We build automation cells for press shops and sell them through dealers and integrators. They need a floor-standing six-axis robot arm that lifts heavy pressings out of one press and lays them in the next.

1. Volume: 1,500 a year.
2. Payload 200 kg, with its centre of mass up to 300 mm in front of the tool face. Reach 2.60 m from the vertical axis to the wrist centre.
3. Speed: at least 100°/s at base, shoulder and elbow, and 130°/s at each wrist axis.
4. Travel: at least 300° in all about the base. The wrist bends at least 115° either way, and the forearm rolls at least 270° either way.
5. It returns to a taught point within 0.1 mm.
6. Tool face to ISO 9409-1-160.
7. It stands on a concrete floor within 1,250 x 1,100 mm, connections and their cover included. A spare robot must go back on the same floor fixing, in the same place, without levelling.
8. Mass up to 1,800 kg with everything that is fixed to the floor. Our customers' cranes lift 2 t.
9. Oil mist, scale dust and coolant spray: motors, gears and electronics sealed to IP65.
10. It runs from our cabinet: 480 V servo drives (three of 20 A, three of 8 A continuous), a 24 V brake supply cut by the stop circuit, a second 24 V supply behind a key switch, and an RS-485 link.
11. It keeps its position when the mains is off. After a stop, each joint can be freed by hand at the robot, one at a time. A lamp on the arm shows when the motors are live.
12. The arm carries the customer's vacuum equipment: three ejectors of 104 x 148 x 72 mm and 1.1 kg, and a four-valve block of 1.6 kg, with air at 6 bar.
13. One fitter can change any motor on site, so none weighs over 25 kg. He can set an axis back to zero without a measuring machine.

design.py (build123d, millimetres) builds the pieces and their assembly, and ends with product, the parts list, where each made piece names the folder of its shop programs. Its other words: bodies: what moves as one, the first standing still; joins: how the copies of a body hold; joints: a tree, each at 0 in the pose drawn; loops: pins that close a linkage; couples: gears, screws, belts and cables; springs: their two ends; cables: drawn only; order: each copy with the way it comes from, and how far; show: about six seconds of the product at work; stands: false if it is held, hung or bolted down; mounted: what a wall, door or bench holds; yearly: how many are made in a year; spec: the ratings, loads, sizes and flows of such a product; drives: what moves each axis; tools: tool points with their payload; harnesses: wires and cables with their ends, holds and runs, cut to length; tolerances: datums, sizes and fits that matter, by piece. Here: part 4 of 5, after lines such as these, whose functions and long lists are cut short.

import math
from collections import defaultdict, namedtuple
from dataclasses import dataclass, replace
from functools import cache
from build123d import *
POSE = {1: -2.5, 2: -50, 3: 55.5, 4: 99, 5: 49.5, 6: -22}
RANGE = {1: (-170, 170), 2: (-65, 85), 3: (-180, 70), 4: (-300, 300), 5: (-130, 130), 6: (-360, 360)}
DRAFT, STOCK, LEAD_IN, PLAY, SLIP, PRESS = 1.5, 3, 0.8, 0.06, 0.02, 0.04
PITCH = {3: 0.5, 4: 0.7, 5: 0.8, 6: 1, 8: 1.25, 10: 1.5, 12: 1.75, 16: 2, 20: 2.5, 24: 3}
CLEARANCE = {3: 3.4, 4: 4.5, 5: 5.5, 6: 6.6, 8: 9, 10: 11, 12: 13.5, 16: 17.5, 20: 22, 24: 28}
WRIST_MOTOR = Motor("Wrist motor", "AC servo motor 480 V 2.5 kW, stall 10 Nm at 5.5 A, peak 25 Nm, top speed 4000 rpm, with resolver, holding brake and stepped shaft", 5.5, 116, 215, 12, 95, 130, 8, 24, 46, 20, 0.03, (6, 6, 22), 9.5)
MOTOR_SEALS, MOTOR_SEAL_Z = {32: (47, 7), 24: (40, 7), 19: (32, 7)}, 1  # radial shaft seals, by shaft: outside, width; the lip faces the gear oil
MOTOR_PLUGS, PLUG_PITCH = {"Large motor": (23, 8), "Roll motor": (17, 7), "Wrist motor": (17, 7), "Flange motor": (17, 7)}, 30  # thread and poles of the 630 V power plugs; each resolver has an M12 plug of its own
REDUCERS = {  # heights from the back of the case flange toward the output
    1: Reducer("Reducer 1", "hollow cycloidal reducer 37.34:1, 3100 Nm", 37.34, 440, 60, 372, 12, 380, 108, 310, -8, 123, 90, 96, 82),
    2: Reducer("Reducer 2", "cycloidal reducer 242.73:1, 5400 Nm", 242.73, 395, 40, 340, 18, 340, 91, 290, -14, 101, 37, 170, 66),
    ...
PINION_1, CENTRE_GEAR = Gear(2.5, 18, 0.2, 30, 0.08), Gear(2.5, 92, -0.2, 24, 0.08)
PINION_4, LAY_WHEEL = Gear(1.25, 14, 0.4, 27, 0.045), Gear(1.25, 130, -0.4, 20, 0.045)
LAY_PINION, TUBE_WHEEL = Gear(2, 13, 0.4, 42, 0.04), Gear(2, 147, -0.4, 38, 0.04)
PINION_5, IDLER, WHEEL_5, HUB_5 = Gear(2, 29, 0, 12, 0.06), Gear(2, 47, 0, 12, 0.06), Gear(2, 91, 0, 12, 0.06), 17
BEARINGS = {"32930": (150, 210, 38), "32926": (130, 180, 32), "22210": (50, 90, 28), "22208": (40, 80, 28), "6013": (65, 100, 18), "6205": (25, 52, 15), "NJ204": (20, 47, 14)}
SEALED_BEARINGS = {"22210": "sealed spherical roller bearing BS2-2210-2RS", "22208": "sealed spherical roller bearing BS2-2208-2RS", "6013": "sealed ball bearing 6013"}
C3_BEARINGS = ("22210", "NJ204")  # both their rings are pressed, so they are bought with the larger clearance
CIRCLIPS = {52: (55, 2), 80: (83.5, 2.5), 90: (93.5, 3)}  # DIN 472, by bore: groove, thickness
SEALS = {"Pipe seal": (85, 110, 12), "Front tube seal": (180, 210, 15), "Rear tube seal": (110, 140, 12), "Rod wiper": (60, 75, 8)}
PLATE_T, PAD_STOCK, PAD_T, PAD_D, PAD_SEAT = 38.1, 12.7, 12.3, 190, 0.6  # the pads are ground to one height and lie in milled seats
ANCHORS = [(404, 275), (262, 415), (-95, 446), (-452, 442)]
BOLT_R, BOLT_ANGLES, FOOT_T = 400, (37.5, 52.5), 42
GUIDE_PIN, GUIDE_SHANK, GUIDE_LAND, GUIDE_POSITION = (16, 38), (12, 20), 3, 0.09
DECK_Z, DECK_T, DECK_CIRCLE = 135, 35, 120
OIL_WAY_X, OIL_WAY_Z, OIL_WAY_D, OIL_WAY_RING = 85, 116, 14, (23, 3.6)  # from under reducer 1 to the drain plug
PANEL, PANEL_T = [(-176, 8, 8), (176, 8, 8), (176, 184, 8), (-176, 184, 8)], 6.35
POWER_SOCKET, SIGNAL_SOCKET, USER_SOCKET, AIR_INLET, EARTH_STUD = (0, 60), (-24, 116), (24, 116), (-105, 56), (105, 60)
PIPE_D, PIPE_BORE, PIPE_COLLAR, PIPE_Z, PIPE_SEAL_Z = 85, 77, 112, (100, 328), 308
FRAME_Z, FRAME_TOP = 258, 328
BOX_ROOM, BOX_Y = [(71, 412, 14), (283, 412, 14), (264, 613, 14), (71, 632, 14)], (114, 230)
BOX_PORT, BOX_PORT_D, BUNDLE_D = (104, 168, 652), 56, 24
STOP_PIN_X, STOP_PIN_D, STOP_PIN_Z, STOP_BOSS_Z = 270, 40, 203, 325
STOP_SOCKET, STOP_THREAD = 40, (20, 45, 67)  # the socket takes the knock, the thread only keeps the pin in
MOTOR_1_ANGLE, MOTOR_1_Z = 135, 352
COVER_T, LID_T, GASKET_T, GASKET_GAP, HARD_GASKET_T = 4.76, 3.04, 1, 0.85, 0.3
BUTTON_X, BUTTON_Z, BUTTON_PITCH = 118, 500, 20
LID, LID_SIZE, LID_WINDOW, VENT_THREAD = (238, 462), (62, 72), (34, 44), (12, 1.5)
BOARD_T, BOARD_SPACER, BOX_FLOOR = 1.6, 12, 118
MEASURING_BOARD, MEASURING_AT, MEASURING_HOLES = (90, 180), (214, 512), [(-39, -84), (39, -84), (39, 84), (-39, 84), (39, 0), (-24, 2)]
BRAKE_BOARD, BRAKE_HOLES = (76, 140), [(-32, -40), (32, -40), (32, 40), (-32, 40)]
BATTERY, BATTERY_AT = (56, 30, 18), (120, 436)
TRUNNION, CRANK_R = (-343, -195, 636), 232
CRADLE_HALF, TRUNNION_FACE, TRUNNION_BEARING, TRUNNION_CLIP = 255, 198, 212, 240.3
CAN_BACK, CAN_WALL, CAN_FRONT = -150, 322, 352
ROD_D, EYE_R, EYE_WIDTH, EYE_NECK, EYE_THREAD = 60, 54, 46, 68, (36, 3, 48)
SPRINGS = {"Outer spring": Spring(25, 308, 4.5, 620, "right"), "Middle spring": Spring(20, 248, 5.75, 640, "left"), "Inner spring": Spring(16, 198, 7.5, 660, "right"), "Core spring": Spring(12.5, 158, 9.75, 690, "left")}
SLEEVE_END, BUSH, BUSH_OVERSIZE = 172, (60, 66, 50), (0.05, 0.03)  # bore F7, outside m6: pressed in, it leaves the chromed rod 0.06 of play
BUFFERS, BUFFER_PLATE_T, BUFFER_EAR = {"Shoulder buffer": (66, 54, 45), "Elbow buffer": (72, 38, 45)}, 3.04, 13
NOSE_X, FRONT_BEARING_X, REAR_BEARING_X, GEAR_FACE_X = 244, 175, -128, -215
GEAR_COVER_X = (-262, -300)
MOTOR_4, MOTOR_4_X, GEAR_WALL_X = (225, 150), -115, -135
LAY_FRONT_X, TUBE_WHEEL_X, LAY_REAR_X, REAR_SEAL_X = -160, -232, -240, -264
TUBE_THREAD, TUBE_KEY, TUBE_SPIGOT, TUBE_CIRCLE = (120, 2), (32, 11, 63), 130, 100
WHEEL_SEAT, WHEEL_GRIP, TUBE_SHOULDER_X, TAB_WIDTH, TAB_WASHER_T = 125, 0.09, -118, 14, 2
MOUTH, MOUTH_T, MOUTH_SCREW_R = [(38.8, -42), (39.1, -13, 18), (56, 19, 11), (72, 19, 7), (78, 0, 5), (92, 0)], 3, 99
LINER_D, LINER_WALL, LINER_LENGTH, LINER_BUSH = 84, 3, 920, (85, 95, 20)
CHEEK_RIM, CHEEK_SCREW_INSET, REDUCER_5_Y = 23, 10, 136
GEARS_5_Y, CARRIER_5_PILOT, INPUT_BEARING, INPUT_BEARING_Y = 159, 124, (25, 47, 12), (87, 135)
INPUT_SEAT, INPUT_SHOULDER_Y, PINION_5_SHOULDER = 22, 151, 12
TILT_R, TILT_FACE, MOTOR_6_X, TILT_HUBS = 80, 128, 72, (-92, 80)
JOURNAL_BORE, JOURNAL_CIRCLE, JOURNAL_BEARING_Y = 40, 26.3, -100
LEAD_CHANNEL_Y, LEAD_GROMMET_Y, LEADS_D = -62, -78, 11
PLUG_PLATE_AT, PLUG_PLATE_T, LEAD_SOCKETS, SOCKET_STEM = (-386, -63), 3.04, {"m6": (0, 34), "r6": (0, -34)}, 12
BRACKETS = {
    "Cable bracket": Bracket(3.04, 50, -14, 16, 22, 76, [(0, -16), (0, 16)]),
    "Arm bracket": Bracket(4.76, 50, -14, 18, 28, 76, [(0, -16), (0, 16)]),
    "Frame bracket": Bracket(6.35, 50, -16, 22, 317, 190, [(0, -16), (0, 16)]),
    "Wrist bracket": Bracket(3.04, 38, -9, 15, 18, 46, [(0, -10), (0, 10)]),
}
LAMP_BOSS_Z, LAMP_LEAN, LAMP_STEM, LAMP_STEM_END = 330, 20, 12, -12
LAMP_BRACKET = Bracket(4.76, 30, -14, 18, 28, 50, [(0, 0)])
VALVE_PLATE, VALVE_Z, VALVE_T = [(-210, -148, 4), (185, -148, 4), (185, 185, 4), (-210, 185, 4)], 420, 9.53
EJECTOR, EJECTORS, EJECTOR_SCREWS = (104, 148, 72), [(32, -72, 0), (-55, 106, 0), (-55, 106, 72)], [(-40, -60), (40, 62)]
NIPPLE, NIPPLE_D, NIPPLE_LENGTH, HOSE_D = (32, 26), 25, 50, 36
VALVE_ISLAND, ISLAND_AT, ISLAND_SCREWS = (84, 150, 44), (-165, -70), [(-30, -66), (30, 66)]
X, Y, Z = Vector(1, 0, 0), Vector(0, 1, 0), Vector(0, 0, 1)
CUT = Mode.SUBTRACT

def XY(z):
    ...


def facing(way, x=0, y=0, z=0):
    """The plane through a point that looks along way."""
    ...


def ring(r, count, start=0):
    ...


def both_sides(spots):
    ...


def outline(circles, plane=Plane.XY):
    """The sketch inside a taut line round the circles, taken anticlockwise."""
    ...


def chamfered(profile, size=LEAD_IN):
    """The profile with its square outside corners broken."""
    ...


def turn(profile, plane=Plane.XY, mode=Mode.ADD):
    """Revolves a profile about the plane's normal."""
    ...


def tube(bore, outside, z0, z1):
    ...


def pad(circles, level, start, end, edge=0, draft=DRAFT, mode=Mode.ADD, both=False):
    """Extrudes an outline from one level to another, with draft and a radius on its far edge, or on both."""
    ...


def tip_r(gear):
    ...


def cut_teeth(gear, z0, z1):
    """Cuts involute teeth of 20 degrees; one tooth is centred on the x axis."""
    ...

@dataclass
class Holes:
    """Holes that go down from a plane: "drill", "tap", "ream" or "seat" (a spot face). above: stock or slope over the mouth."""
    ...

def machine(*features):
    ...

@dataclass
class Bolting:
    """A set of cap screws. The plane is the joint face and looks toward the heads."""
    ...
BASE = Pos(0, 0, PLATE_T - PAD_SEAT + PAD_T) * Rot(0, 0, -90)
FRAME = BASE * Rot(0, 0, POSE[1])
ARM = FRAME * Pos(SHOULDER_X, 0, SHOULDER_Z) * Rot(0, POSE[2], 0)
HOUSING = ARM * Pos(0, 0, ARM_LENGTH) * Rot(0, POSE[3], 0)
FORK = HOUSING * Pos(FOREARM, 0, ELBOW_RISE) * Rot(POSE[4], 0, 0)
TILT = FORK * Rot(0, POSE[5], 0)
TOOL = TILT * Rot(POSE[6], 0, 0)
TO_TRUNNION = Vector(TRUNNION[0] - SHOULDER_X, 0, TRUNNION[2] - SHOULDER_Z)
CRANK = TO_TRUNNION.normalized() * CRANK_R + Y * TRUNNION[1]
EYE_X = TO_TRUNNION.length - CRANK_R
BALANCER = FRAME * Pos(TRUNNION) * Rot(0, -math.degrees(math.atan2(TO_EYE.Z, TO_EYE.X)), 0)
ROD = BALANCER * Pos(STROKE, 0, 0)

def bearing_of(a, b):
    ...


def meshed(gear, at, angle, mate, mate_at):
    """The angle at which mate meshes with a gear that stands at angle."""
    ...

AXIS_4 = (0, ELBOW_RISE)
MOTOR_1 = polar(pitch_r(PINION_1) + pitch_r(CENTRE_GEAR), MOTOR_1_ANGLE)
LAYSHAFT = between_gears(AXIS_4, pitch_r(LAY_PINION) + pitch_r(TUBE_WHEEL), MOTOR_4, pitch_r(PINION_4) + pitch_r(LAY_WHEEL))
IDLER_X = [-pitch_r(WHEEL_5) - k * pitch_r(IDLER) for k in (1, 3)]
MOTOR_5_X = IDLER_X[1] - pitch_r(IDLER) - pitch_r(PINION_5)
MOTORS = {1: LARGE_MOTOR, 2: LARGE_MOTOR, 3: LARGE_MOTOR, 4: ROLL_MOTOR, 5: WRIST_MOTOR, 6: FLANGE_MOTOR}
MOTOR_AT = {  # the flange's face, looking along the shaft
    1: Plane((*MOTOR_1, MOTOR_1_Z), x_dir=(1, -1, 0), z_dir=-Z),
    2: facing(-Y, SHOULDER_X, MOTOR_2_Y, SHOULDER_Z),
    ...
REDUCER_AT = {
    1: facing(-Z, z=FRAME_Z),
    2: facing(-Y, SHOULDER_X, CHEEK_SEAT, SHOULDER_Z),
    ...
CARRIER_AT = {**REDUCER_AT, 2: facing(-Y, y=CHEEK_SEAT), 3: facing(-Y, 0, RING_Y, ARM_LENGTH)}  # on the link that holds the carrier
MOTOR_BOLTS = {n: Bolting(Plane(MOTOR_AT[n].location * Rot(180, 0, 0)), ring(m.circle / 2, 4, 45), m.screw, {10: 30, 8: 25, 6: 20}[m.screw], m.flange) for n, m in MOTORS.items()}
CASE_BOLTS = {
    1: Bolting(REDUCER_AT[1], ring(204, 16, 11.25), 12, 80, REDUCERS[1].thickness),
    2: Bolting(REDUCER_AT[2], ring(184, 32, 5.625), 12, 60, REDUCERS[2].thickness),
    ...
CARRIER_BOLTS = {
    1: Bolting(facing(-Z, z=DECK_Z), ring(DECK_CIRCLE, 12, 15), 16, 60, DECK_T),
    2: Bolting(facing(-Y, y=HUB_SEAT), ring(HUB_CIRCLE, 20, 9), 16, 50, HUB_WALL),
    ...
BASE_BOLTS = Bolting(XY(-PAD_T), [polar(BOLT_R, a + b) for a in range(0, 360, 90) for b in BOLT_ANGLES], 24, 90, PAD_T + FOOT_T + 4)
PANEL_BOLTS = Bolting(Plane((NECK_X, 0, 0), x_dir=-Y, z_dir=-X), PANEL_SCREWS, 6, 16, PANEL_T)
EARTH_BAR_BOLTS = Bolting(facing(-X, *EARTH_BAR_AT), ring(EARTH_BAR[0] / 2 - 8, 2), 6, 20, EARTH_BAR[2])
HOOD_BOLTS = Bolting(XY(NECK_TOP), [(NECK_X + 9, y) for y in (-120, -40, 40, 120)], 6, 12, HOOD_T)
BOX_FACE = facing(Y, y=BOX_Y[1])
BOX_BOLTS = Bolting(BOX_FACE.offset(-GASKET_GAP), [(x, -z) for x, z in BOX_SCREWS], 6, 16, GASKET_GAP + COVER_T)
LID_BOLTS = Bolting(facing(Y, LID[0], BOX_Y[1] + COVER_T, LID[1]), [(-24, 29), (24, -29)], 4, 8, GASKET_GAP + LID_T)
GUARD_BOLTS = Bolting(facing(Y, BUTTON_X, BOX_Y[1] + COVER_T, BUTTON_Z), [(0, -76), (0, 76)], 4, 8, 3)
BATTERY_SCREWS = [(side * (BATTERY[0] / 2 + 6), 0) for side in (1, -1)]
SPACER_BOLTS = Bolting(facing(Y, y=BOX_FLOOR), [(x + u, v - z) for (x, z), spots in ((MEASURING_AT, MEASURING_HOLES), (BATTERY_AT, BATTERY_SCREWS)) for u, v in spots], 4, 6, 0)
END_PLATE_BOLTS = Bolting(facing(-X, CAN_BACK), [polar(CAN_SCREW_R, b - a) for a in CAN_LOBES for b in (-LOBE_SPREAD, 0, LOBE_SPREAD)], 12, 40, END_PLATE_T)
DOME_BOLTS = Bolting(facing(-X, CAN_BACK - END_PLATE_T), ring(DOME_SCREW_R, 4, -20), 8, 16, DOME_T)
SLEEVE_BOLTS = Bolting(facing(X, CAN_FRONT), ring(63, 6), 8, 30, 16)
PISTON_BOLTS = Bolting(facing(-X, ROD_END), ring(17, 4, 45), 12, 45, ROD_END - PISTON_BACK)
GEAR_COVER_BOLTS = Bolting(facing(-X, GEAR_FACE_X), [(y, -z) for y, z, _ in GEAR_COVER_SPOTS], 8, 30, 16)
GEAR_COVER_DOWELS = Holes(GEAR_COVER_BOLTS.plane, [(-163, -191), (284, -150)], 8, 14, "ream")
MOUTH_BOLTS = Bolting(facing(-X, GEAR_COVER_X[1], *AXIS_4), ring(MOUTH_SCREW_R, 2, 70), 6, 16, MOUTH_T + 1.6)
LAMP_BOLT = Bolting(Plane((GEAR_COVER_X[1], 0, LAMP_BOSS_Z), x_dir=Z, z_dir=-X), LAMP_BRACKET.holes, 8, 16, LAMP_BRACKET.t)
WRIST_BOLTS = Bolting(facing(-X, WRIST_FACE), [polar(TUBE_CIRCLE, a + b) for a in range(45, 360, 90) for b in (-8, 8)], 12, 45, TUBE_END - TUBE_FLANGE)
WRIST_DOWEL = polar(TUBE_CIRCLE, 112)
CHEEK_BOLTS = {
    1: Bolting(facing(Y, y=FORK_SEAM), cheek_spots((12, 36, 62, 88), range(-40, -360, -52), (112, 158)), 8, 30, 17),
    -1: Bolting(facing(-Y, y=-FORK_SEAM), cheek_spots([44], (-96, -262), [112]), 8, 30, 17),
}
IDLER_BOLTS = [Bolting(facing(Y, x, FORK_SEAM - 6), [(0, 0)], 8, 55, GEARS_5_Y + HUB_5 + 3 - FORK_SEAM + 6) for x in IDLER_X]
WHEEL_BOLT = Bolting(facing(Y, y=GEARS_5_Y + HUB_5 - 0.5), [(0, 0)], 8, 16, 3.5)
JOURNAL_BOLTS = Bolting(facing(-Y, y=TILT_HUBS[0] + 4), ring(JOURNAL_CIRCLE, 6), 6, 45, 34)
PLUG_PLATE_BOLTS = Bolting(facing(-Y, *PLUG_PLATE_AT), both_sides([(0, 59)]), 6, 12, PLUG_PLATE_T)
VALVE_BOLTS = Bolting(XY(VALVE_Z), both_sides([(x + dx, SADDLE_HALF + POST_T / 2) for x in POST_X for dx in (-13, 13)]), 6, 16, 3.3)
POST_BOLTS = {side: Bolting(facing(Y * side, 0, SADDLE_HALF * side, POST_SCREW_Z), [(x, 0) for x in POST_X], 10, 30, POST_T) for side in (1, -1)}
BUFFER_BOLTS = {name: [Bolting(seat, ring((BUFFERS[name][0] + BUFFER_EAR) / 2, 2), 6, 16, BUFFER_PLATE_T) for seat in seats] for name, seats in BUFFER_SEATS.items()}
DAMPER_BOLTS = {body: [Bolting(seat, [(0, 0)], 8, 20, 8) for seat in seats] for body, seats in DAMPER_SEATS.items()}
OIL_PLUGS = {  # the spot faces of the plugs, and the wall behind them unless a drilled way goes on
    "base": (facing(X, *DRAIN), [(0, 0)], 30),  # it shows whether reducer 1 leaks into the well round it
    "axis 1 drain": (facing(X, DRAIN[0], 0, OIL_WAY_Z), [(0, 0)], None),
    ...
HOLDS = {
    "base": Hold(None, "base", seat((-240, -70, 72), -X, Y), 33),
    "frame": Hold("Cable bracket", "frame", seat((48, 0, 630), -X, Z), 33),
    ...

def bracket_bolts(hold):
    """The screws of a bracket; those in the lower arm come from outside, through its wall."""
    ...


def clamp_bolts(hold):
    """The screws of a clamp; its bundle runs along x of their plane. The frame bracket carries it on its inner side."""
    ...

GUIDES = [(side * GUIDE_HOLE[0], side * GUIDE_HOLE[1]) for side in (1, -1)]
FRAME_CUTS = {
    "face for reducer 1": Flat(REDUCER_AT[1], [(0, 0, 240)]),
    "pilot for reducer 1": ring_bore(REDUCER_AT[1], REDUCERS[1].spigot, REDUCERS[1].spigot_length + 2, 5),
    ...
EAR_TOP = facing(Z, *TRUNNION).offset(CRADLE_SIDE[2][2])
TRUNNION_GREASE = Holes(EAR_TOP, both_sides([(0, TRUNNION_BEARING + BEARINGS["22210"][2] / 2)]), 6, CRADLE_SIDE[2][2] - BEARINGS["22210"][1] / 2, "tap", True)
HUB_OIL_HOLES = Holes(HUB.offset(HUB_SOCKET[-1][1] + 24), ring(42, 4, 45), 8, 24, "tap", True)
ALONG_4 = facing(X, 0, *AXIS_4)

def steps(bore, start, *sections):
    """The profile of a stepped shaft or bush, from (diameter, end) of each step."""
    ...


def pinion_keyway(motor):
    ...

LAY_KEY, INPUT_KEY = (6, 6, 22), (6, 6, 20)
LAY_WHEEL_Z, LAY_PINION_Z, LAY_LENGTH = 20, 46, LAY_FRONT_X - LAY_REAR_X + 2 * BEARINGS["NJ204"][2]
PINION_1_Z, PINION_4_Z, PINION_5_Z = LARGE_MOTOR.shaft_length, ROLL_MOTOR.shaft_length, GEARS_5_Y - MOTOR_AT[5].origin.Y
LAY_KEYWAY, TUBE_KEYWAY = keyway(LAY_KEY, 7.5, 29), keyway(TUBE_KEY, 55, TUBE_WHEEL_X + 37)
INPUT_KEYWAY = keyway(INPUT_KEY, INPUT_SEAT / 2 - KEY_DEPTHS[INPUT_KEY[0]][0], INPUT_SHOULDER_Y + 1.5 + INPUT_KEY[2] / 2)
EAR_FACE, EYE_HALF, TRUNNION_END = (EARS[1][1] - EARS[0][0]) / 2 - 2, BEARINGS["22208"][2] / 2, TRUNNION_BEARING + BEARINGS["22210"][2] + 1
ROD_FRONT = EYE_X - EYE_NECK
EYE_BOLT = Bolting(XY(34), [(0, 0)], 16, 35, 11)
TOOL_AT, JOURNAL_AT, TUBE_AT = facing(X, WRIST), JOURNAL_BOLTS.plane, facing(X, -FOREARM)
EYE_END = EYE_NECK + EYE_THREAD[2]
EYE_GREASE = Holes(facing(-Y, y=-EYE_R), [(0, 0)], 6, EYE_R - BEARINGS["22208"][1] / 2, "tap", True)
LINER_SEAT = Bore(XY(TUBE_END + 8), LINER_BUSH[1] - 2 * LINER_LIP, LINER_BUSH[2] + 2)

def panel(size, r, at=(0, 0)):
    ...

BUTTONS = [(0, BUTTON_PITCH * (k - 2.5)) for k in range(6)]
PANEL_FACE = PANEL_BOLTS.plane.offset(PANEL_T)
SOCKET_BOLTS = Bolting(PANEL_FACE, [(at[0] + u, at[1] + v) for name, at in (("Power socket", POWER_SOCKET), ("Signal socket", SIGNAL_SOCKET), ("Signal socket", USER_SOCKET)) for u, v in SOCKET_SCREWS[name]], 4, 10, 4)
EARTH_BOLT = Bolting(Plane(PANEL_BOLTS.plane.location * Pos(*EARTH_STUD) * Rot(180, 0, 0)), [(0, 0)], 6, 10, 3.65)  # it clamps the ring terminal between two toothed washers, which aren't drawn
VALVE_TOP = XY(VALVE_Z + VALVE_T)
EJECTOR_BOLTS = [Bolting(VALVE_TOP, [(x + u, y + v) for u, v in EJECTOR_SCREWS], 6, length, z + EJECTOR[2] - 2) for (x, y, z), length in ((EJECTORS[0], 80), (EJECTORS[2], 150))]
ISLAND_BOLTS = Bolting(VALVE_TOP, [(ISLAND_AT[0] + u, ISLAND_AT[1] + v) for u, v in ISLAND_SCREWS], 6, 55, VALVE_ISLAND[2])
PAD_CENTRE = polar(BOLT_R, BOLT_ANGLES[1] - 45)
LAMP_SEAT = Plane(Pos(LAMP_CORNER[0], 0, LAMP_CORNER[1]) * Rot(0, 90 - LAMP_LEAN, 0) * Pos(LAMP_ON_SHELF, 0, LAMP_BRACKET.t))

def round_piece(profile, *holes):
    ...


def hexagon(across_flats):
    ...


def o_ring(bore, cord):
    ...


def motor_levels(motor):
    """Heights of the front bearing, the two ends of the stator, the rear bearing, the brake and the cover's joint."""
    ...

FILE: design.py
def reducer_sizes(n):
    """Radial height of the main bearings, their heights, and the cord and height of the O-ring."""
    unit = REDUCERS[n]
    section, cord = round((min(unit.body, unit.spigot) - unit.carrier) * 0.2 + 4), 5 if unit.flange > 200 else 2.5
    return section, (max(unit.back, -unit.spigot_length) + 3, unit.body_end - 8 - section), cord, unit.thickness + 10 if n == 5 else -unit.spigot_length / 2


def case_holes(n):
    return replace(CASE_BOLTS[n], grip=REDUCERS[n].thickness).clear(0.1).seen_from(REDUCER_AT[n])


def carrier_holes(n):
    bolts = CARRIER_BOLTS[n]
    return [hole.seen_from(CARRIER_AT[n]) for hole in ([bolts.clear(), bolts.seats(25, 17)] if n == 5 else [bolts.tapped()])]

def reducer_case(n):
    unit, (section, (low, high), cord, groove) = REDUCERS[n], reducer_sizes(n)
    r, lip = unit.carrier / 2, unit.carrier / 2 + section / 2
    with BuildPart() as case:
        turn(chamfered(steps(unit.carrier + 2, -unit.spigot_length, (unit.spigot - PLAY, 0), (unit.flange, unit.thickness), (unit.body - PLAY, unit.body_end))))
        turn(tube(2 * r - section, 2 * r + 4, low + section, high))
        turn(tube(0, 2 * lip, unit.body_end - 6, unit.body_end), mode=CUT)
        turn(tube(unit.spigot - 1.6 * cord, unit.spigot + 1, groove - 0.68 * cord, groove + 0.68 * cord), mode=CUT)
        machine(case_holes(n))
        if n == 3:
            machine(Holes(XY(unit.thickness), ring(154, 6, 28.5), 9, 12))
    return case.part


def reducer_carrier(n):
    """The two flanges of the carrier, with the pair of cycloid discs between them."""
    unit, (section, (low, high), _, _) = REDUCERS[n], reducer_sizes(n)
    seat, disc, middle = unit.carrier + 2 - 2 * section - PLAY, unit.carrier - section - 1, (low + section + high) / 2
    with BuildPart() as carrier:
        turn(chamfered(steps(unit.bore, unit.back, (unit.carrier - section, low), (seat, low + section + 1), (disc, middle - 1), (seat, middle + 1), (disc, high - 1), (seat, high + section), (unit.carrier - PLAY, unit.face))))
        if n == 1:
            turn(tube(0, 110 + PLAY, unit.back, 40), mode=CUT)
            turn(tube(0, 122, 30, 40), mode=CUT)
            drain = facing(Z, OIL_WAY_X, 0, unit.face)
            machine(Holes(drain, [(0, 0)], 12, unit.face - unit.back, through=True), Holes(drain.offset(-0.8 * OIL_WAY_RING[1]), [(0, 0)], OIL_WAY_RING[0] + 2 * OIL_WAY_RING[1], 0, "seat"))
            machine(Holes(facing(X, 0, 0, high - 8).offset(disc / 2), [(0, 0)], 10, disc / 2, through=True))
        if n == 5:
            turn(tube(CARRIER_5_PILOT - PLAY, unit.carrier, unit.face - 3.5, unit.face), mode=CUT)
            turn(tube(0, 2 * INPUT_SEAT + 4, unit.back, REDUCER_5_Y - INPUT_SHOULDER_Y + 2), mode=CUT)
            for y in INPUT_BEARING_Y:
                turn(tube(0, INPUT_BEARING[1], REDUCER_5_Y - y - INPUT_BEARING[2], REDUCER_5_Y - y), mode=CUT)
        turn(tube(unit.face_seal, unit.face_seal + 8.2, unit.face - 2.4, unit.face), mode=CUT)
        machine(*carrier_holes(n))
    return carrier.part


def reducer_bearing(n):
    section = reducer_sizes(n)[0]
    return round_piece(chamfered(tube(REDUCERS[n].carrier + 2 - 2 * section, REDUCERS[n].carrier + 2, 0.04, section - 0.04)))


def reducer_seal(n):
    return round_piece(tube(REDUCERS[n].carrier - PLAY, REDUCERS[n].carrier + reducer_sizes(n)[0], 0, 6))


def reducer_o_ring(n):
    cord = reducer_sizes(n)[2]
    return o_ring(REDUCERS[n].spigot - 1.6 * cord, cord)


def centre_gear():
    top = FRAME_Z - MOTOR_1_Z + PINION_1_Z + 4
    with BuildPart() as gear:
        turn(steps(REDUCERS[1].bore, top, (2 * tip_r(CENTRE_GEAR), top + CENTRE_GEAR.width), (110, 30.05), (120, 39.95)))
        cut_teeth(CENTRE_GEAR, top, top + CENTRE_GEAR.width)
    return gear.part


def input_gear(n):
    motor, unit = MOTORS[n], REDUCERS[n]
    end = MOTOR_AT[n].to_local_coords(REDUCER_AT[n].origin).Z + unit.face - 12
    with BuildPart() as gear:
        turn(chamfered(steps(0, 0.4 * motor.shaft_length, (motor.seat + motor.grip, motor.shaft_length), (unit.bore - 1, end))))
        extrude(outline(*pinion_keyway(motor)), 6, dir=X, mode=CUT)
    return gear.part


def input_shaft():
    (d, _, width), (inner, outer) = INPUT_BEARING, INPUT_BEARING_Y
    with BuildPart() as shaft:
        turn(chamfered(steps(0, inner - 2, (d, inner + width), (d + 5, outer), (d, INPUT_SHOULDER_Y), (INPUT_SEAT + PRESS, WHEEL_BOLT.plane.origin.Y)), 0.5))
        machine(WHEEL_BOLT.tapped().seen_from(facing(Y)))
        extrude(outline(*INPUT_KEYWAY), 6, dir=X, mode=CUT)
    return shaft.part


def battery():
    with BuildPart() as pack:
        pad(panel(BATTERY, 4), XY, 0, BATTERY[2], edge=3, draft=0)
        pad(panel((BATTERY[0] + 24, 12), 5), XY, 0, 3, draft=0)
        machine(Holes(XY(3), BATTERY_SCREWS, CLEARANCE[4], 3, through=True))
    return pack.part


def ejector():
    length, width, height = EJECTOR
    with BuildPart() as unit:
        pad(panel(EJECTOR, 4), XY, 0, height, edge=2, draft=0)
        turn([(0, 0), (20, 0), (20, 8), (29, 8, 2), (29, 106, 6), (0, 106)], facing(X, length / 2, -42, 36))
        turn(chamfered(tube(0, NIPPLE_D, 0, NIPPLE_LENGTH), 2), facing(X, length / 2, *NIPPLE))
        for side in (1, -1):
            machine(Holes(facing(Y * side, 0, 0, height / 2).offset(width / 2 - 1.5), both_sides([(x, 13) for x in (-28, 0, 28)]), 23, 0, "seat"))
        machine(Holes(XY(height - 2), EJECTOR_SCREWS, 12, 0, "seat"), Holes(XY(height), EJECTOR_SCREWS, CLEARANCE[6], height, through=True))
    return unit.part


def valve_island():
    length, width, height = VALVE_ISLAND
    with BuildPart() as island:
        pad(panel(VALVE_ISLAND, 3), XY, 0, height, draft=0)
        with Locations((-14, 0, height + 16)), GridLocations(0, 28, 1, 4):
            Box(length + 28, 25, 32)
        for x in (-26, 0, 26):
            extrude(outline(hexagon(19), facing(-Y, x, -width / 2, height / 2)), 10, dir=-Y)
        machine(Holes(XY(height), ISLAND_SCREWS, CLEARANCE[6], height, through=True))
    return island.part


# ================================================================ Parts list, places and order of assembly
WHITE, STEEL, DARK = "#d9d8d2 paint", "steel", "blackened steel"
IRON, CAST_ALUMINIUM, GEAR_STEEL, SHAFT_STEEL, SHEET_STEEL = "ductile iron", "aluminium A356", "case-hardening steel 16MnCr5", "alloy steel 42CrMo4", "mild steel S235"
MADE = {
    (IRON, WHITE): ["Base", "Frame", "Lower arm", "Balancer housing", "Arm housing", "Tube shaft", "Wrist fork", "Tilt housing", "Guide sleeve", "Rod eye"],
    (IRON, "cast iron"): ["Piston"],
    (CAST_ALUMINIUM, WHITE): ["Gear cover", "Gear cheek cover", "Cable cheek cover"],
    (GEAR_STEEL, STEEL): ["Pinion 1", "Pinion 4", "Pinion 5", "Layshaft", "Lay wheel", "Tube wheel", "Idler", "Tilt wheel"],
    (SHAFT_STEEL, STEEL): ["Idler pin", "Preload ring", "Support journal", "Trunnion pin", "Piston rod"],
    (SHAFT_STEEL, WHITE): ["Stop pin", "Eye pin", "Eye sleeve"],
    (SHAFT_STEEL, DARK): ["Tool flange"],
    (SHEET_STEEL, WHITE): ["Hood", "Board cover", "Service lid", "End plate"],
    (SHEET_STEEL, "#2b2b2d paint"): ["Floor plate", "Foot pad"],
    (SHEET_STEEL, "zinc steel"): ["Connector plate", "Plug plate", "Lamp bracket", *BRACKETS, *(f"{name} plate" for name in BUFFERS)],
    ("steel DC01", WHITE): ["Balancer cover"],
    ("steel DC01", "black paint"): ["Gear cover gasket"],
    ("spring steel", DARK): list(SPRINGS),  # 54SiCr6, coiled hot, hardened, ground at the ends, shot-peened and pre-set
    ("aluminium 6061-T6", "aluminium"): ["Protection pipe", "Valve plate", "Post"],
    ("rubber NBR", "#8f8f8a rubber"): ["Damper", "Wrist damper", *BUFFERS],
    ("rubber NBR", "black rubber"): ["Gear cheek gasket", "Cable cheek gasket", "Board cover gasket", "Lid gasket"],
    ("ABS", "#d9d8d2 plastic"): ["Cable mouth", "Button guard"],
    ("ABS", "grey plastic"): ["Tube liner"],
    ("FR4", "green plastic"): ["Measurement board", "Brake board"],
}
PAINTED_SCREWS = [(8, 16), (8, 30), (8, 40), (10, 30), (12, 40), (12, 45), (12, 50), (12, 60)]
PIECES = {name: {"folder": name.lower().replace(" ", "_"), "material": material, "finish": finish} for (material, finish), names in MADE.items() for name in names}
LINKS = {
    "base": BASE, "frame": FRAME, "lower arm": ARM, "arm housing": HOUSING, "upper arm": FORK, "tilt housing": TILT, "tool flange": TOOL,
    "balancer": BALANCER, "rod": ROD, "centre gear": FRAME, "rotor 1": FRAME, "rotor 2": FRAME, "rotor 3": HOUSING, "layshaft": HOUSING, "rotor 4": HOUSING,
    "input 5": FORK, "idler 1": FORK, "idler 2": FORK, "rotor 5": FORK, "rotor 6": TILT,
}
PLACES, BODIES, JOINS = defaultdict(list), {body: [] for body in LINKS}, []


def buy(name, what, finish=None, **more):
    PIECES[name] = {"bought": what, **({"finish": finish} if finish else {}), **more}
    return name


def thread(d, pitch, start, end, male=True):
    return {"male": male, "d": d, "pitch": pitch, "from": [0, 0, start], "to": [0, 0, end]}


PIECES["Frame"]["threads"] = FRAME_CUTS["thread for the stop pin"].threads()
PIECES["Stop pin"]["threads"] = [thread(STOP_THREAD[0], PITCH[STOP_THREAD[0]], *STOP_THREAD[1:])]
PIECES["Tube shaft"]["threads"] = [thread(*TUBE_THREAD, -254, -236)]
PIECES["Rod eye"]["threads"] = [thread(*EYE_THREAD[:2], EYE_NECK + 6, EYE_END)]
PIECES["Piston rod"]["threads"] = [thread(*EYE_THREAD[:2], ROD_FRONT, ROD_FRONT - 54, False)]


def point(body, *at):
    return list((LINKS[body] * Pos(*at)).position)


def way(body, direction):
    return list(Vector(point(body, direction)) - LINKS[body].position)


def place(name, body, *ats):
    """Sets copies of a piece on a body, and gives their names."""
    names = []
    for at in ats or [Plane.XY]:
        PLACES[name].append(LINKS[body] * at.location)
        names.append(f"{name}-{len(PLACES[name])}")
    BODIES[body] += names
    return names


def step(names, body, direction, travel):
    return {"put": names, "from": way(body, direction), "travel": travel}


def fit(name, body, at=Plane.XY, travel=120, direction=None, join=None):
    """One step: a piece comes from the side that the normal of its place points to, or from the opposite side for a negative travel."""
    ats = at if isinstance(at, list) else [at]
    names = place(name, body, *ats)
    JOINS.extend([copy, *join] for copy in names if join)
    return step(names, body, direction or ats[0].z_dir * math.copysign(1, travel), abs(travel))


def spread(plane, spots, turned_by=0):
    return [Plane(plane.location * Pos(u, v) * Rot(0, 0, turned_by)) for u, v in spots]


def clocked(plane, angle):
    return spread(plane, [(0, 0)], angle)[0]


def screws(bolts, body, extra=2):
    name = f"Screw M{bolts.d}x{bolts.length}"
    if bolts.d > 20:
        buy(name, f"socket cap screw M{bolts.d} x {bolts.length}, class 8.8", "zinc steel", threads=[thread(bolts.d, PITCH[bolts.d], 0, -bolts.length)])
    else:
        buy(name, f"ISO4762 M{bolts.d}x{bolts.length}", WHITE if (bolts.d, bolts.length) in PAINTED_SCREWS else "zinc steel")
    return fit(name, body, spread(bolts.plane.offset(bolts.grip), bolts.spots), bolts.length + extra)


def sealing_screws(bolts, body):
    """For holes that open into the oil or into the boards' recess."""
    name = buy(f"Sealing screw M{bolts.d}x{bolts.length}", f"socket cap screw M{bolts.d} x {bolts.length}, class 12.9, zinc flake, with a sealing coat on the thread and under the head", "zinc steel", threads=[thread(bolts.d, PITCH[bolts.d], 0, -bolts.length)])
    return fit(name, body, spread(bolts.plane.offset(bolts.grip), bolts.spots), bolts.length + 2)


def pairs(bolts):
    return [replace(bolts, spots=bolts.spots[k:k + 2]) for k in range(0, len(bolts.spots), 2)]


def by_path(item, body, *moves):
    return {"put": item["put"], "path": [way(body, move) for move in moves]}


def group(name, items, body, direction, travel):
    items[0] = {"put": items[0]["put"]}
    return [{"group": name, "steps": items}, step(["@" + name], body, direction, travel)]


def bearing(size, inner_body, outer_body, at, travel, inner_on=None, outer_in=None):
    """Both rings go in together; at is given on the inner ring's body."""
    what = SEALED_BEARINGS.get(size) or {"3": "tapered roller bearing ", "N": "cylindrical roller bearing ", "6": "BEARING "}[size[0]] + size
    what += ", clearance C3" * (size in C3_BEARINGS)
    names = []
    for part, body, seat in (("inner", inner_body, inner_on), ("outer", outer_body, outer_in)):
        names += place(buy(f"Bearing {size} {part}", what, STEEL), body, Plane(LINKS[body].inverse() * LINKS[inner_body] * at.location))
        JOINS.extend([[names[-1], seat, "press"]] * bool(seat))
    return step(names, inner_body, at.z_dir * math.copysign(1, travel), abs(travel))


def seal(name):
    return buy(name, "radial shaft seal NBR {} x {} x {}".format(*SEALS[name]), "black rubber", material="rubber NBR")


def clip(bore):
    """Closed with pliers, it snaps into its groove."""
    return buy(f"Circlip {bore}", f"circlip DIN 472 {bore} x {CIRCLIPS[bore][1]}", DARK, material="spring steel")


def key(size):
    return buy("Key {}x{}x{}".format(*size), "parallel key DIN 6885 A {} x {} x {}".format(*size), STEEL)


def bulkhead_nut():
    return buy("Bulkhead nut", "thin nut M20 x 1.5 for a bulkhead fitting", "brass", threads=[thread(20, 1.5, 0, -5, False)])


def dowel(d, length):
    return buy(f"Pin {d}x{length}", f"hardened dowel pin ISO 8734, {d} x {length}", STEEL)


def on(plane, local):
    return Plane(plane.location * local.location)


OUTLET_SIDES = {1: -Z, 2: -X, 3: X, 4: Y, 5: -Z, 6: -X}
CABLES_LEAVE = {1: Vector(1, 1, 0).normalized(), 2: -Y, 3: Z, 4: X, 5: -X, 6: X}


def motor_outlet(n, which):
    """Where a socket stands on a motor: -1 for the power, 1 for the resolver, 0 for the gland of its leads."""
    motor = MOTORS[n]
    side = OUTLET_SIDES[n]
    face = on(MOTOR_AT[n], facing(side, z=-motor.length) if side == -Z else facing(side, z=-MOTOR_6_X if n == 6 else -0.805 * motor.length).offset(motor.side / 2 - 1))
    return Plane(Pos(CABLES_LEAVE[n].cross(face.z_dir) * (which * PLUG_PITCH / 2)) * face.location)


DRIVES, OUTLETS = {}, {}


def weight(unit, per_cent):
    return {"grams": round(unit.kg * per_cent * 10)} if per_cent else {}


def motor_unit(n, body, turned_by=0):
    """Two steps: the open motor, and its rear cover with the sockets that stand on it."""
    motor, at = MOTORS[n], MOTOR_AT[n]
    front, _, _, rear, _, _ = motor_levels(motor)

    def part(name, finish, share, *ats, on_body=body, **more):
        return place(buy(f"{motor.name} {name}", motor.rating, finish, **weight(motor, share), **more), on_body, *(ats or [at]))

    DRIVES[n] = part("stator", "copper", 38) + part("rotor", STEEL, 22, clocked(at, turned_by), on_body=f"rotor {n}")
    OUTLETS[n] = [part(name, "zinc steel", None, motor_outlet(n, which))[0] for name, which in ([("socket", -1), ("header", 1)] if n < 6 else [("header", 0)])]
    names = part("case", WHITE, 22) + part("brake", DARK, 11) + part("resolver", "brass", 1.2) + part("bearing", STEEL, 1.2, at.offset(front), at.offset(rear))
    names += part("lip seal", "black rubber", 0.05, at.offset(MOTOR_SEAL_Z), material="rubber FKM")
    cover = part("cover", WHITE, 3)
    (cover if OUTLET_SIDES[n] == -Z else names).extend(OUTLETS[n])
    return {"put": names + DRIVES[n] + part("O-ring", "black rubber", 0.02, at.offset(4), material="rubber NBR")}, step(cover, body, -at.z_dir, 30)


def motor_with_pinion(n, body, pinion, turned_by=0, travel=260):
    # The press bears on the rotor's rear end, with the cover off, so that the motor's bearings take none of its force.
    motor, rotor, at = MOTORS[n], f"rotor {n}", clocked(MOTOR_AT[n], turned_by)
    opened, cover = motor_unit(n, body, turned_by)
    keyed = [fit(pinion, rotor, at, 50, join=[DRIVES[n][1], "press"]), fit(key(motor.key), rotor, on(at, pinion_keyway(motor)[1]), 20)]
    pressed = keyed[::-1] if motor is WRIST_MOTOR else group(f"pinion {n}", keyed, rotor, at.z_dir, 50)
    return [*group(f"motor {n}", [opened, *pressed, cover], body, -MOTOR_AT[n].z_dir, travel), sealing_screws(MOTOR_BOLTS[n], body)]


def reducer_part(n, name, finish, share, **more):
    return buy(f"Reducer {n} {name}", REDUCERS[n].rating, finish, **weight(REDUCERS[n], share), **more)


def reducer_unit(n, case_body, carrier_body, travel, *more):
    unit, at, (_, heights, _, groove) = REDUCERS[n], REDUCER_AT[n], reducer_sizes(n)
    threads = [t for hole in carrier_holes(n) if hole.kind == "tap" for t in hole.threads()]
    names = place(reducer_part(n, "case", WHITE, 32), case_body, at) + place(reducer_part(n, "carrier", STEEL, 58, threads=threads), carrier_body, CARRIER_AT[n])
    names += place(reducer_part(n, "main bearing", STEEL, None), case_body, *map(at.offset, heights))
    names += place(reducer_part(n, "lip seal", "black rubber", 0.1, material="rubber NBR"), case_body, at.offset(unit.body_end - 6))
    names += place(reducer_part(n, "O-ring", "black rubber", 0.04, material="rubber NBR"), case_body, at.offset(groove))
    names += place(reducer_part(n, "face O-ring", "black rubber", 0.01, material="rubber NBR"), carrier_body, CARRIER_AT[n].offset(unit.face - 0.9))
    return step(names + list(more), case_body, at.z_dir * math.copysign(1, travel), abs(travel))


def plugs(body, casting=None):
    name = buy("Oil plug", "magnetic oil plug M16 with bonded seal", "zinc steel", threads=[thread(16, PITCH[16], 0, -10)])
    return [fit(name, body, spread(*OIL_PLUGS[casting or body][:2]), 30)]


def dampers(body):
    sleeve = buy("Damper sleeve", "flanged compression limiter for M8", "zinc steel")
    order = []
    for bolt in DAMPER_BOLTS[body]:
        order += [fit("Wrist damper" if body == "upper arm" else "Damper", body, bolt.plane, 25), fit(sleeve, body, bolt.plane, 22), screws(bolt, body)]
    return order


def buffers():
    body, order = "lower arm", []
    for name, pair in BUFFER_BOLTS.items():
        for k, bolts in enumerate(pair, 1):
            bonded = [fit(f"{name} plate", body, bolts.plane), fit(name, body, bolts.plane, 20, join=[f"{name} plate-{k}", "overmould"])]
            order += [*group(f"{name.lower()} {k}", bonded, body, bolts.plane.z_dir, 25), screws(bolts, body)]
    return order


LININGS = {}


def bracket(name):
    hold = HOLDS[name]
    return [fit(hold.bracket, hold.body, hold.seat, 40), screws(bracket_bolts(hold), hold.body, 30)]


def clamp(name, *moves):
    """moves: the rest of the way out, where a link stands over the clamp."""
    hold, bolts = HOLDS[name], clamp_bolts(HOLDS[name])
    what = f"two-screw saddle clamp with slit rubber lining, {hold.bore} bore"
    item = fit(buy(f"Clamp saddle {hold.bore}", what, "zinc steel"), hold.body, bolts.plane, hold.bore + 8)
    LININGS[name], = place(buy(f"Clamp lining {hold.bore}", what, "black rubber", material="rubber NBR"), hold.body, bolts.plane)
    item["put"] = [*item["put"], LININGS[name]]
    items = [item, screws(bolts, hold.body, 30)]
    return [by_path(item, hold.body, bolts.plane.z_dir * (hold.bore + 8), *moves) for item in items] if moves else items


def clamped_bracket(name, *moves):
    """Where no driver reaches a clamp, it is closed round the harness outside, and its bracket goes in with the harness."""
    hold = HOLDS[name]
    aside, put = group(f"{name} clamp", [fit(hold.bracket, hold.body, hold.seat), *clamp(name)], hold.body, Z, 0)
    return [aside, by_path(put, hold.body, *moves), screws(bracket_bolts(hold), hold.body, 200 if name == "neck" else 30)]


def pedestal():
    pinion_1 = -meshed(CENTRE_GEAR, (0, 0), 0, PINION_1, MOTOR_1) - 45
    turntable = [
        fit("Frame", "frame"),
        *bracket("frame"),
        *bracket("frame side"),
        fit("Stop pin", "frame", facing(Z, STOP_PIN_X, 0, STOP_BOSS_Z), -60),
        fit(seal("Pipe seal"), "frame", facing(-Z, z=PIPE_SEAL_Z + SEALS["Pipe seal"][2]), 70, join=["Frame-1", "press"]),  # its lip faces the oil
        reducer_unit(1, "frame", "base", 100, *place(reducer_part(1, "centre gear", STEEL, 8), "centre gear", REDUCER_AT[1]),
                     *place(reducer_part(1, "drain O-ring", "black rubber", None, material="rubber NBR"), "base", facing(Z, OIL_WAY_X, 0, DECK_Z + 0.4 * OIL_WAY_RING[1]))),
        screws(CASE_BOLTS[1], "frame"),
        fit("Protection pipe", "base", travel=-220),
        fit("Base", "base", travel=-200),
        screws(CARRIER_BOLTS[1], "base"),
    ]
    plug = buy("Taper plug", "hexagon socket taper plug M8", "zinc steel", threads=[thread(8, PITCH[8], 0, -8)])
    arm = [
        fit("Lower arm", "lower arm"),
        fit(plug, "lower arm", spread(HUB_OIL_HOLES.plane, HUB_OIL_HOLES.spots), 200),
        *dampers("lower arm"),
        *buffers(),
    ]
    anchor = buy("Anchor", "chemical anchor M20 with nut and washer", DARK, hosted=True, threads=[thread(20, PITCH[20], 0, -PLATE_T)])  # bonded 170 deep in the concrete; drawn only above the floor
    return [
        {"put": place("Floor plate", "base", XY(PAD_SEAT - PAD_T - PLATE_T))},
        fit(anchor, "base", spread(XY(PAD_SEAT - PAD_T), both_sides(ANCHORS))),
        *(fit(buy(f"{shape.title()} pin", f"hardened locating pin with {shape} head {GUIDE_PIN[0]} f6 x {GUIDE_PIN[1]}, shank {GUIDE_SHANK[0]} r6", STEEL), "base",
              spread(XY(-PAD_T), [spot], bearing_of(*GUIDES)), join=["Floor plate-1", "press"]) for shape, spot in zip(("round", "diamond"), GUIDES)),
        fit("Foot pad", "base", [Plane(Rot(0, 0, a) * Pos(PAD_CENTRE[0], 0, -PAD_T)) for a in range(45, 360, 90)]),
        *group("turntable", turntable, "base", Z, 200),
        *(fit(buy("Washer M24", "ISO7089 M24", "zinc steel"), "base", spread(XY(FOOT_T), pair.spots), 30) for pair in pairs(BASE_BOLTS)),
        *(by_path(screws(pair, "base"), "base", Z * (pair.length + 2), Vector(pair.spots[0])) for pair in pairs(BASE_BOLTS)),
        *motor_with_pinion(1, "frame", "Pinion 1", pinion_1),
        reducer_unit(2, "frame", "lower arm", 200),
        screws(CASE_BOLTS[2], "frame"),
        *motor_with_pinion(2, "frame", reducer_part(2, "input gear", STEEL, 1.5)),
        *plugs("base"),
        *plugs("base", "axis 1 drain"),
        *plugs("frame"),
        *plugs("frame", "drum"),
        *plugs("frame", "axis 1 level"),
        *group("lower arm", arm, "lower arm", -Y, 150),
        screws(CARRIER_BOLTS[2], "lower arm"),
    ]


def balancer():
    # A press holds the piston while the eye and the end plate go on; the eye is pinned with the lower arm upright and a jack behind the piston
    along, eye, pin = facing(X), facing(-X, EYE_X), facing(Y, *CRANK)
    bush = buy("Guide bush", "self-lubricating bronze plain bearing with graphite plugs, {} F7 x {} m6 x {}".format(*BUSH), "bronze", material="phosphor bronze")
    nipple = buy("Grease nipple", "flush grease nipple DIN 3405 M6", "zinc steel", threads=[thread(6, PITCH[6], 0, -5.5)])
    items = [
        fit("Balancer housing", "balancer"),
        fit("Guide sleeve", "balancer", along, 220),
        screws(SLEEVE_BOLTS, "balancer"),
        fit(bush, "balancer", along.offset(SLEEVE_END + 1), -400, join=["Guide sleeve-1", "press"]),
        fit(bush, "balancer", along.offset(CAN_FRONT + 7 - BUSH[2]), join=["Guide sleeve-1", "press"]),
        fit(seal("Rod wiper"), "balancer", along.offset(CAN_FRONT + 8), join=["Guide sleeve-1", "press"]),
        *(fit(name, "balancer", facing(-X, CAN_WALL), 500) for name in SPRINGS),
        *group("piston", [fit("Piston rod", "rod", along), fit("Piston", "rod", along, -40), screws(PISTON_BOLTS, "rod")], "rod", -X, 700),
        fit("Rod eye", "rod", eye, -70),
        bearing("22208", "lower arm", "rod", pin.offset(-EYE_HALF), 60, outer_in="Rod eye-1"),
        fit(nipple, "rod", on(eye, EYE_GREASE.plane), 20),
        fit(clip(80), "rod", on(eye, facing(X, EYE_HALF)), 20, join=["Rod eye-1", "snap"]),
        fit("End plate", "balancer", END_PLATE_BOLTS.plane),
        screws(END_PLATE_BOLTS, "balancer"),
        fit("Balancer cover", "balancer", DOME_BOLTS.plane),
        screws(DOME_BOLTS, "balancer"),
    ]
    order = group("balancer", items, "balancer", -X, 600)
    for k, side in enumerate((facing(Y), facing(-Y)), 1):
        order += [
            fit("Trunnion pin", "balancer", side, join=["Balancer housing-1", "press"]),
            bearing("22210", "balancer", "frame", side.offset(TRUNNION_BEARING), 60, f"Trunnion pin-{k}", "Frame-1"),
            fit(clip(90), "frame", facing(side.z_dir, *TRUNNION).offset(TRUNNION_CLIP), 30, join=["Frame-1", "snap"]),
            fit(buy("Bearing cap", "sealing cap VK 90 x 10", WHITE, grams=60), "frame", facing(side.z_dir, *TRUNNION).offset(CRADLE_HALF - 11), 30, join=["Frame-1", "press"]),
        ]
    order += [fit(nipple, "frame", spread(EAR_TOP, TRUNNION_GREASE.spots), 20)]
    inner = [fit("Eye sleeve", "lower arm", pin), screws(replace(EYE_BOLT, plane=on(pin, EYE_BOLT.plane)), "lower arm")]
    return order + [fit("Eye pin", "lower arm", pin, -110), *(by_path(item, "frame", Y * 54, Z * -90, X * 500) for item in inner)]

def upper_arm():
    lay_angle = meshed(TUBE_WHEEL, AXIS_4, POSE[4], LAY_PINION, LAYSHAFT)
    lay = clocked(facing(-X, LAY_FRONT_X + BEARINGS["NJ204"][2], *LAYSHAFT), -lay_angle)
    bush = buy("Liner bush", "polymer plain bearing {} x {} x {}".format(*LINER_BUSH), "white plastic", material="acetal (POM)")
    shaft = [fit("Tube shaft", "upper arm", TUBE_AT), fit(bush, "upper arm", on(TUBE_AT, LINER_SEAT.plane.offset(-LINER_SEAT.depth)), 40, join=["Tube shaft-1", "snap"])]
    layshaft = [
        fit("Layshaft", "layshaft", lay),
        fit(key(LAY_KEY), "layshaft", on(lay, LAY_KEYWAY[1]), 20),
        fit("Lay wheel", "layshaft", lay, -60, join=["Layshaft-1", "press"]),
        bearing("NJ204", "layshaft", "arm housing", lay, -30, "Layshaft-1", "Arm housing-1"),
    ]
    cover = [fit("Gear cover", "arm housing"), fit(seal("Rear tube seal"), "arm housing", ALONG_4.offset(REAR_SEAL_X - 12), join=["Gear cover-1", "press"])]
    liner = [fit("Cable mouth", "arm housing", MOUTH_BOLTS.plane), fit("Tube liner", "arm housing", ALONG_4.offset(GEAR_COVER_X[1] + 22), 40, join=["Cable mouth-1", "glue"])]
    items = [
        fit("Arm housing", "arm housing"),
        # The front cup, its cone and the seal go into the nose first; the tube is then pressed through them, while a sleeve from behind backs the cone.
        bearing("32930", "upper arm", "arm housing", TUBE_AT.offset(FRONT_BEARING_X), 90, "Tube shaft-1", "Arm housing-1"),
        fit(seal("Front tube seal"), "arm housing", facing(-X, NOSE_X - 1, *AXIS_4), -40, join=["Arm housing-1", "press"]),
        *group("tube", shaft, "arm housing", X, 560),
        fit("Preload ring", "upper arm", TUBE_AT, -170),
        bearing("32926", "upper arm", "arm housing", TUBE_AT.offset(LAY_FRONT_X), -170, "Tube shaft-1", "Arm housing-1"),
        fit(key(TUBE_KEY), "upper arm", on(TUBE_AT, TUBE_KEYWAY[1]), 20),
        *group("layshaft", layshaft, "arm housing", -X, 160),
        fit("Tube wheel", "upper arm", TUBE_AT, -140, join=["Tube shaft-1", "press"]),
        fit(buy("Tab washer", "tab washer MB24", STEEL), "upper arm", TUBE_AT.offset(TUBE_WHEEL_X - TAB_WASHER_T), -60),
        fit(buy("Lock nut", "lock nut KM24, M120 x 2", STEEL, threads=[thread(*TUBE_THREAD, 0, 20, False)]), "upper arm", TUBE_AT.offset(TUBE_WHEEL_X - TAB_WASHER_T - 20), -60),
        bearing("NJ204", "layshaft", "arm housing", lay.offset(LAY_LENGTH - BEARINGS["NJ204"][2]), 30, "Layshaft-1", "Gear cover-1"),  # the outer ring comes in the cover
        fit(dowel(8, 24), "arm housing", spread(GEAR_COVER_DOWELS.plane.offset(-13), GEAR_COVER_DOWELS.spots), 30, join=["Arm housing-1", "press"]),
        fit("Gear cover gasket", "arm housing", GEAR_COVER_BOLTS.plane),
        *group("gear cover", cover, "arm housing", -X, 100),
        screws(GEAR_COVER_BOLTS, "arm housing"),
        *group("liner", liner, "arm housing", -X, 950),
        fit(buy("Large washer M6", "large washer ISO 7093 M6", "zinc steel"), "arm housing", spread(MOUTH_BOLTS.plane.offset(MOUTH_T), MOUTH_BOLTS.spots), 30),
        screws(MOUTH_BOLTS, "arm housing"),
        reducer_unit(3, "arm housing", "lower arm", 120),
        screws(CASE_BOLTS[3], "arm housing"),
        *motor_with_pinion(3, "arm housing", reducer_part(3, "input gear", STEEL, 1.5)),
        *motor_with_pinion(4, "arm housing", "Pinion 4", -meshed(LAY_WHEEL, LAYSHAFT, lay_angle, PINION_4, MOTOR_4)),
        *plugs("arm housing"),
        *plugs("arm housing", "axis 3 fill"),
        *plugs("arm housing", "axis 4 drain"),
        *plugs("arm housing", "gear cover"),
        *bracket("saddle"),
        *bracket("gear case"),
    ]
    return [*group("upper arm", items, "arm housing", Y, 150), screws(CARRIER_BOLTS[3], "lower arm")]


def wrist():
    across, washer = facing(Y), buy("Large washer", "washer ISO 7094, 9 x 28 x 3", STEEL)
    gear, at, angle, idlers = WHEEL_5, (0, 0), 0, []
    for k, (x, bolt) in enumerate(zip(IDLER_X, IDLER_BOLTS), 1):
        gear, at, angle = IDLER, (x, 0), meshed(gear, at, angle, IDLER, (x, 0))
        body, pin = f"idler {k}", facing(Y, x)
        idler = [
            fit("Idler", body, clocked(pin.offset(GEARS_5_Y), angle)),
            bearing("6205", "upper arm", body, pin.offset(GEARS_5_Y + 2), 40, outer_in=f"Idler-{k}"),
            fit(clip(52), body, pin.offset(GEARS_5_Y + HUB_5), 20, join=[f"Idler-{k}", "snap"]),
        ]
        idlers += [
            fit("Idler pin", "upper arm", pin, join=["Wrist fork-1", "press"]),
            *group(body, idler, "upper arm", Y, 120),
            fit(washer, "upper arm", pin.offset(GEARS_5_Y + HUB_5)),
            sealing_screws(bolt, "upper arm"),
        ]
    shaft = place(reducer_part(5, "input shaft", STEEL, 2, threads=WHEEL_BOLT.tapped().seen_from(across).threads()), "input 5", across)
    shaft += place(reducer_part(5, "input bearing", STEEL, 0.6), "tilt housing", *map(across.offset, INPUT_BEARING_Y))
    hand = [
        fit("Tilt housing", "tilt housing"),
        reducer_unit(6, "tilt housing", "tool flange", 60),
        screws(CASE_BOLTS[6], "tilt housing"),
        *motor_with_pinion(6, "tilt housing", reducer_part(6, "input gear", STEEL, 1.8)),
        fit(buy("Lead grommet", "split sealing grommet for three cables, for a 40 mm hole", "black rubber", material="rubber NBR"), "tilt housing", facing(-Y, y=LEAD_GROMMET_Y), 40, join=["Tilt housing-1", "press"]),
        fit("Tool flange", "tool flange", TOOL_AT),
        screws(CARRIER_BOLTS[6], "tool flange"),
        *plugs("tilt housing"),
    ]
    journal = [
        fit("Support journal", "tilt housing", JOURNAL_AT),
        bearing("6013", "tilt housing", "upper arm", facing(-Y, y=JOURNAL_BEARING_Y), -40, "Support journal-1", "Wrist fork-1"),
    ]
    items = [
        fit("Wrist fork", "upper arm"),
        *dampers("upper arm"),
        fit(dowel(10, 24), "upper arm", spread(WRIST_BOLTS.plane.offset(-12), [WRIST_DOWEL]), join=["Wrist fork-1", "press"]),
        *group("hand", hand, "upper arm", X, 300),
        reducer_unit(5, "upper arm", "tilt housing", -90, *shaft),
        sealing_screws(CARRIER_BOLTS[5], "tilt housing"),
        screws(CASE_BOLTS[5], "upper arm"),
        by_path(fit(key(INPUT_KEY), "input 5", on(across, INPUT_KEYWAY[1])), "input 5", X * 5, Y * 60),
        fit("Tilt wheel", "input 5", across.offset(GEARS_5_Y), join=[shaft[0], "press"]),
        fit(washer, "input 5", across.offset(GEARS_5_Y + HUB_5)),
        screws(WHEEL_BOLT, "input 5"),
        *motor_with_pinion(5, "upper arm", "Pinion 5", meshed(gear, at, angle, PINION_5, (MOTOR_5_X, 0)), 340),
        *idlers,
        *group("journal", journal, "upper arm", -Y, 60),  # a sleeve presses on the outer ring
        screws(JOURNAL_BOLTS, "tilt housing"),
        *bracket("cheek"),
        *cheek("Gear", 1),
        *plugs("upper arm", "gear cheek cover"),
    ]
    return [*group("wrist", items, "upper arm", X, 60), *(screws(pair, "upper arm") for pair in pairs(WRIST_BOLTS))]


def plug_plate():
    sockets = [fit("Plug plate", "upper arm", PLUG_PLATE_BOLTS.plane)]
    for hole, d, use in zip(spread(PLUG_PLATE_BOLTS.plane, LEAD_SOCKETS.values()), (17, 12), ("7 contacts, 630 V", "8 contacts, screened")):
        socket = buy(f"Socket M{d}", f"sealed M{d} bulkhead socket, {use}", "zinc steel", threads=[thread(20, 1.5, 0, -SOCKET_STEM)])
        sockets += [fit(socket, "upper arm", hole.offset(PLUG_PLATE_T), 30), fit(bulkhead_nut(), "upper arm", hole, -30)]
    return [*group("plug plate", sockets, "upper arm", -Y, 120), screws(PLUG_PLATE_BOLTS, "upper arm", 90)]


def cheek(name, side):
    face = CHEEK_BOLTS[side].plane
    return [fit(f"{name} cheek gasket", "upper arm", face), fit(f"{name} cheek cover", "upper arm", face), screws(CHEEK_BOLTS[side], "upper arm", 40)]


def valve_plate():
    body, order = "arm housing", []
    for side, bolts in POST_BOLTS.items():
        order += [fit("Post", body, spread(bolts.plane, bolts.spots, 90 + 90 * side), 60, Z), screws(bolts, body)]
    pump = buy("Vacuum ejector", "multistage vacuum ejector with silencer, 6 bar", "#25282a plastic", grams=1100)
    return order + [
        fit("Valve plate", body, XY(VALVE_Z)),
        screws(VALVE_BOLTS, body),
        *(fit(pump, body, on(VALVE_TOP, facing(Z, *at))) for at in EJECTORS),
        *(screws(bolts, body) for bolts in EJECTOR_BOLTS),
        fit(buy("Valve island", "valve island, four 3/2 solenoid valves 24 V 2 W", "aluminium", grams=1600), body, spread(VALVE_TOP, [ISLAND_AT])),
        screws(ISLAND_BOLTS, body),
    ]


LAMP_AT = on(LAMP_BOLT.plane, LAMP_SEAT)


def signal_lamp():
    body, t = "arm housing", LAMP_BRACKET.t
    lamp = [
        fit("Lamp bracket", body, LAMP_BOLT.plane),
        fit(buy("Signal lamp", "LED signal lamp, yellow, 24 V 1 W, with M8 plug", "aluminium", grams=60, threads=[thread(LAMP_STEM, 1, 0, LAMP_STEM_END)]), body, LAMP_AT, 30),
        fit(buy("Lamp nut", "thin nut M12 x 1", "zinc steel", threads=[thread(LAMP_STEM, 1, 6, 0, False)]), body, LAMP_AT.offset(-t - 6), -15),
    ]
    return [*group("signal lamp", lamp, body, -X, 40), screws(LAMP_BOLT, body)]


def electrics():
    spacer = buy("Stud spacer", "hexagon spacer M4 x 12, male and female", "brass", threads=[thread(4, PITCH[4], 0, -6), thread(4, PITCH[4], BOARD_SPACER, 3, False)])
    board, pack = (facing(Y, x, BOX_FLOOR + BOARD_SPACER, z) for x, z in (MEASURING_AT, BATTERY_AT))
    return [
        *bracket("shoulder"),
        fit("Board cover gasket", "frame", BOX_BOLTS.plane, 40),
        fit(buy("Grommet", "barrier cable gland for a 56 mm hole, filled with sealing resin round each cable", "black rubber", material="rubber NBR"), "frame", facing(Z, *BOX_PORT), 40, join=["Frame-1", "press"]),
        fit(spacer, "frame", spread(SPACER_BOLTS.plane, SPACER_BOLTS.spots)),
        fit("Measurement board", "frame", board),
        screws(Bolting(board, MEASURING_HOLES, 4, 8, BOARD_T), "frame"),
        fit(buy("Battery", "primary battery pack 7.2 V with fuse and lead", "blue plastic", grams=60), "frame", pack),
        screws(Bolting(pack, BATTERY_SCREWS, 4, 8, 3), "frame"),
        fit(buy("Earth bar", "brass earth bar, 8 screw terminals to 10 mm2", "brass"), "base", EARTH_BAR_BOLTS.plane),
        screws(EARTH_BAR_BOLTS, "base"),
        *clamped_bracket("arm head", Vector(-14, 30), Z * -435, Y * 50, Z * -350, Y * -200),
        *clamped_bracket("arm foot", Y * 80, Z * -350, Y * -200),
        *clamped_bracket("neck", Y * -20, X * 40, Y * -180),
        *clamp("frame", Z * 200, Y * 500),
        *(item for name in ("frame side", "shoulder") for item in clamp(name, Z * -95, X * 700)),
        *(item for name in ("base", "saddle", "gear case") for item in clamp(name)),
    ]


def covers():
    buttons = facing(Y, BUTTON_X, BOX_Y[1], BUTTON_Z)
    board = buttons.offset(-BOARD_SPACER - BOARD_T)
    spacer = buy("Spacer", "hexagon spacer M4 x 12, female", "brass", threads=[thread(4, PITCH[4], BOARD_SPACER, 0, False)])
    lid_at = LID_BOLTS.plane.offset(GASKET_GAP)
    lid = [
        fit("Service lid", "frame", lid_at),
        fit(buy("Vent", "membrane vent M12 x 1.5 with O-ring, IP67", "zinc steel", threads=[thread(*VENT_THREAD, 0, -9)]), "frame", lid_at.offset(LID_T), 20),
        fit(buy("Vent nut", "thin nut M12 x 1.5", "brass", threads=[thread(*VENT_THREAD, 0, -5, False)]), "frame", lid_at, -20),
    ]
    cover = [
        fit("Board cover", "frame", BOX_FACE),
        fit(buy("Button cap", "sealing cap with plunger for a snap-action switch", "black rubber", material="rubber NBR"), "frame", spread(buttons, BUTTONS), join=["Board cover-1", "press"]),
        fit(spacer, "frame", spread(buttons.offset(-BOARD_SPACER), BRAKE_HOLES), -30),
        sealing_screws(Bolting(buttons, BRAKE_HOLES, 4, 10, COVER_T), "frame"),
        fit("Brake board", "frame", board, -40),
        screws(Bolting(Plane(board.offset(BOARD_T).location * Rot(180, 0, 0)), BRAKE_HOLES, 4, 6, BOARD_T), "frame"),
        fit("Button guard", "frame", GUARD_BOLTS.plane),
        sealing_screws(GUARD_BOLTS, "frame"),
        fit("Lid gasket", "frame", LID_BOLTS.plane),
        *group("service lid", lid, "frame", Y, 40),
        sealing_screws(LID_BOLTS, "frame"),
    ]
    inlet = spread(PANEL_FACE, [AIR_INLET])[0]
    plate = [
        fit("Connector plate", "base", PANEL_BOLTS.plane),
        fit(buy("Power socket", "modular heavy-duty panel connector, size 24 B: leading PE contact with a 10 mm2 terminal, screen clamps, 12 contacts 690 V 40 A and 24 contacts 500 V 16 A", "aluminium", grams=340), "base", spread(PANEL_FACE, [POWER_SOCKET])),
        fit(buy("Signal socket", "M23 panel connector, 12 contacts", "zinc steel", grams=60), "base", spread(PANEL_FACE, [SIGNAL_SOCKET, USER_SOCKET])),
        screws(SOCKET_BOLTS, "base"),
        fit(buy("Air inlet", "self-sealing bulkhead coupling for 12 mm hose", "brass", threads=[thread(20, 1.5, 0, -22)]), "base", inlet),
        fit(bulkhead_nut(), "base", inlet.offset(-PANEL_T), -40),
        screws(EARTH_BOLT, "base"),
    ]
    return [
        *group("connector plate", plate, "base", -X, 60),
        *plug_plate(),
        *clamp("cheek"),
        *cheek("Cable", -1),
        *group("board cover", cover, "frame", Y, 40),
        screws(BOX_BOLTS, "frame"),
        screws(PANEL_BOLTS, "base"),
        fit("Hood", "base", direction=-X),
        screws(HOOD_BOLTS, "base"),
    ]


ORDER = [*pedestal(), *upper_arm(), *wrist(), *balancer(), *signal_lamp(), *electrics(), *valve_plate(), *covers()]


# ================================================================ Motion
def hinge(name, parent, body, at, axis, **more):
    return {"name": name, "type": "hinge", "on": parent, "moves": body, "at": point(body, at), "axis": way(body, axis), **more}


def axis_joint(n, parent, body, axis):
    # Stops stand just outside both ends of the ranges of axes 1, 2, 3 and 5.
    return hinge(f"axis {n}", parent, body, Vector(), axis, range=[limit - POSE[n] for limit in RANGE[n]])


MOTOR_BODY = {1: "frame", 2: "frame", 3: "arm housing", 4: "arm housing", 5: "upper arm", 6: "tilt housing"}
MOTOR_AXIS = {1: Z, 2: Y, 3: Y, 4: X, 5: Y, 6: X}
FULL_STROKE = (TO_TRUNNION - (CRANK - Y * CRANK.Y).rotate(Axis.Y, RANGE[2][1])).length - EYE_X
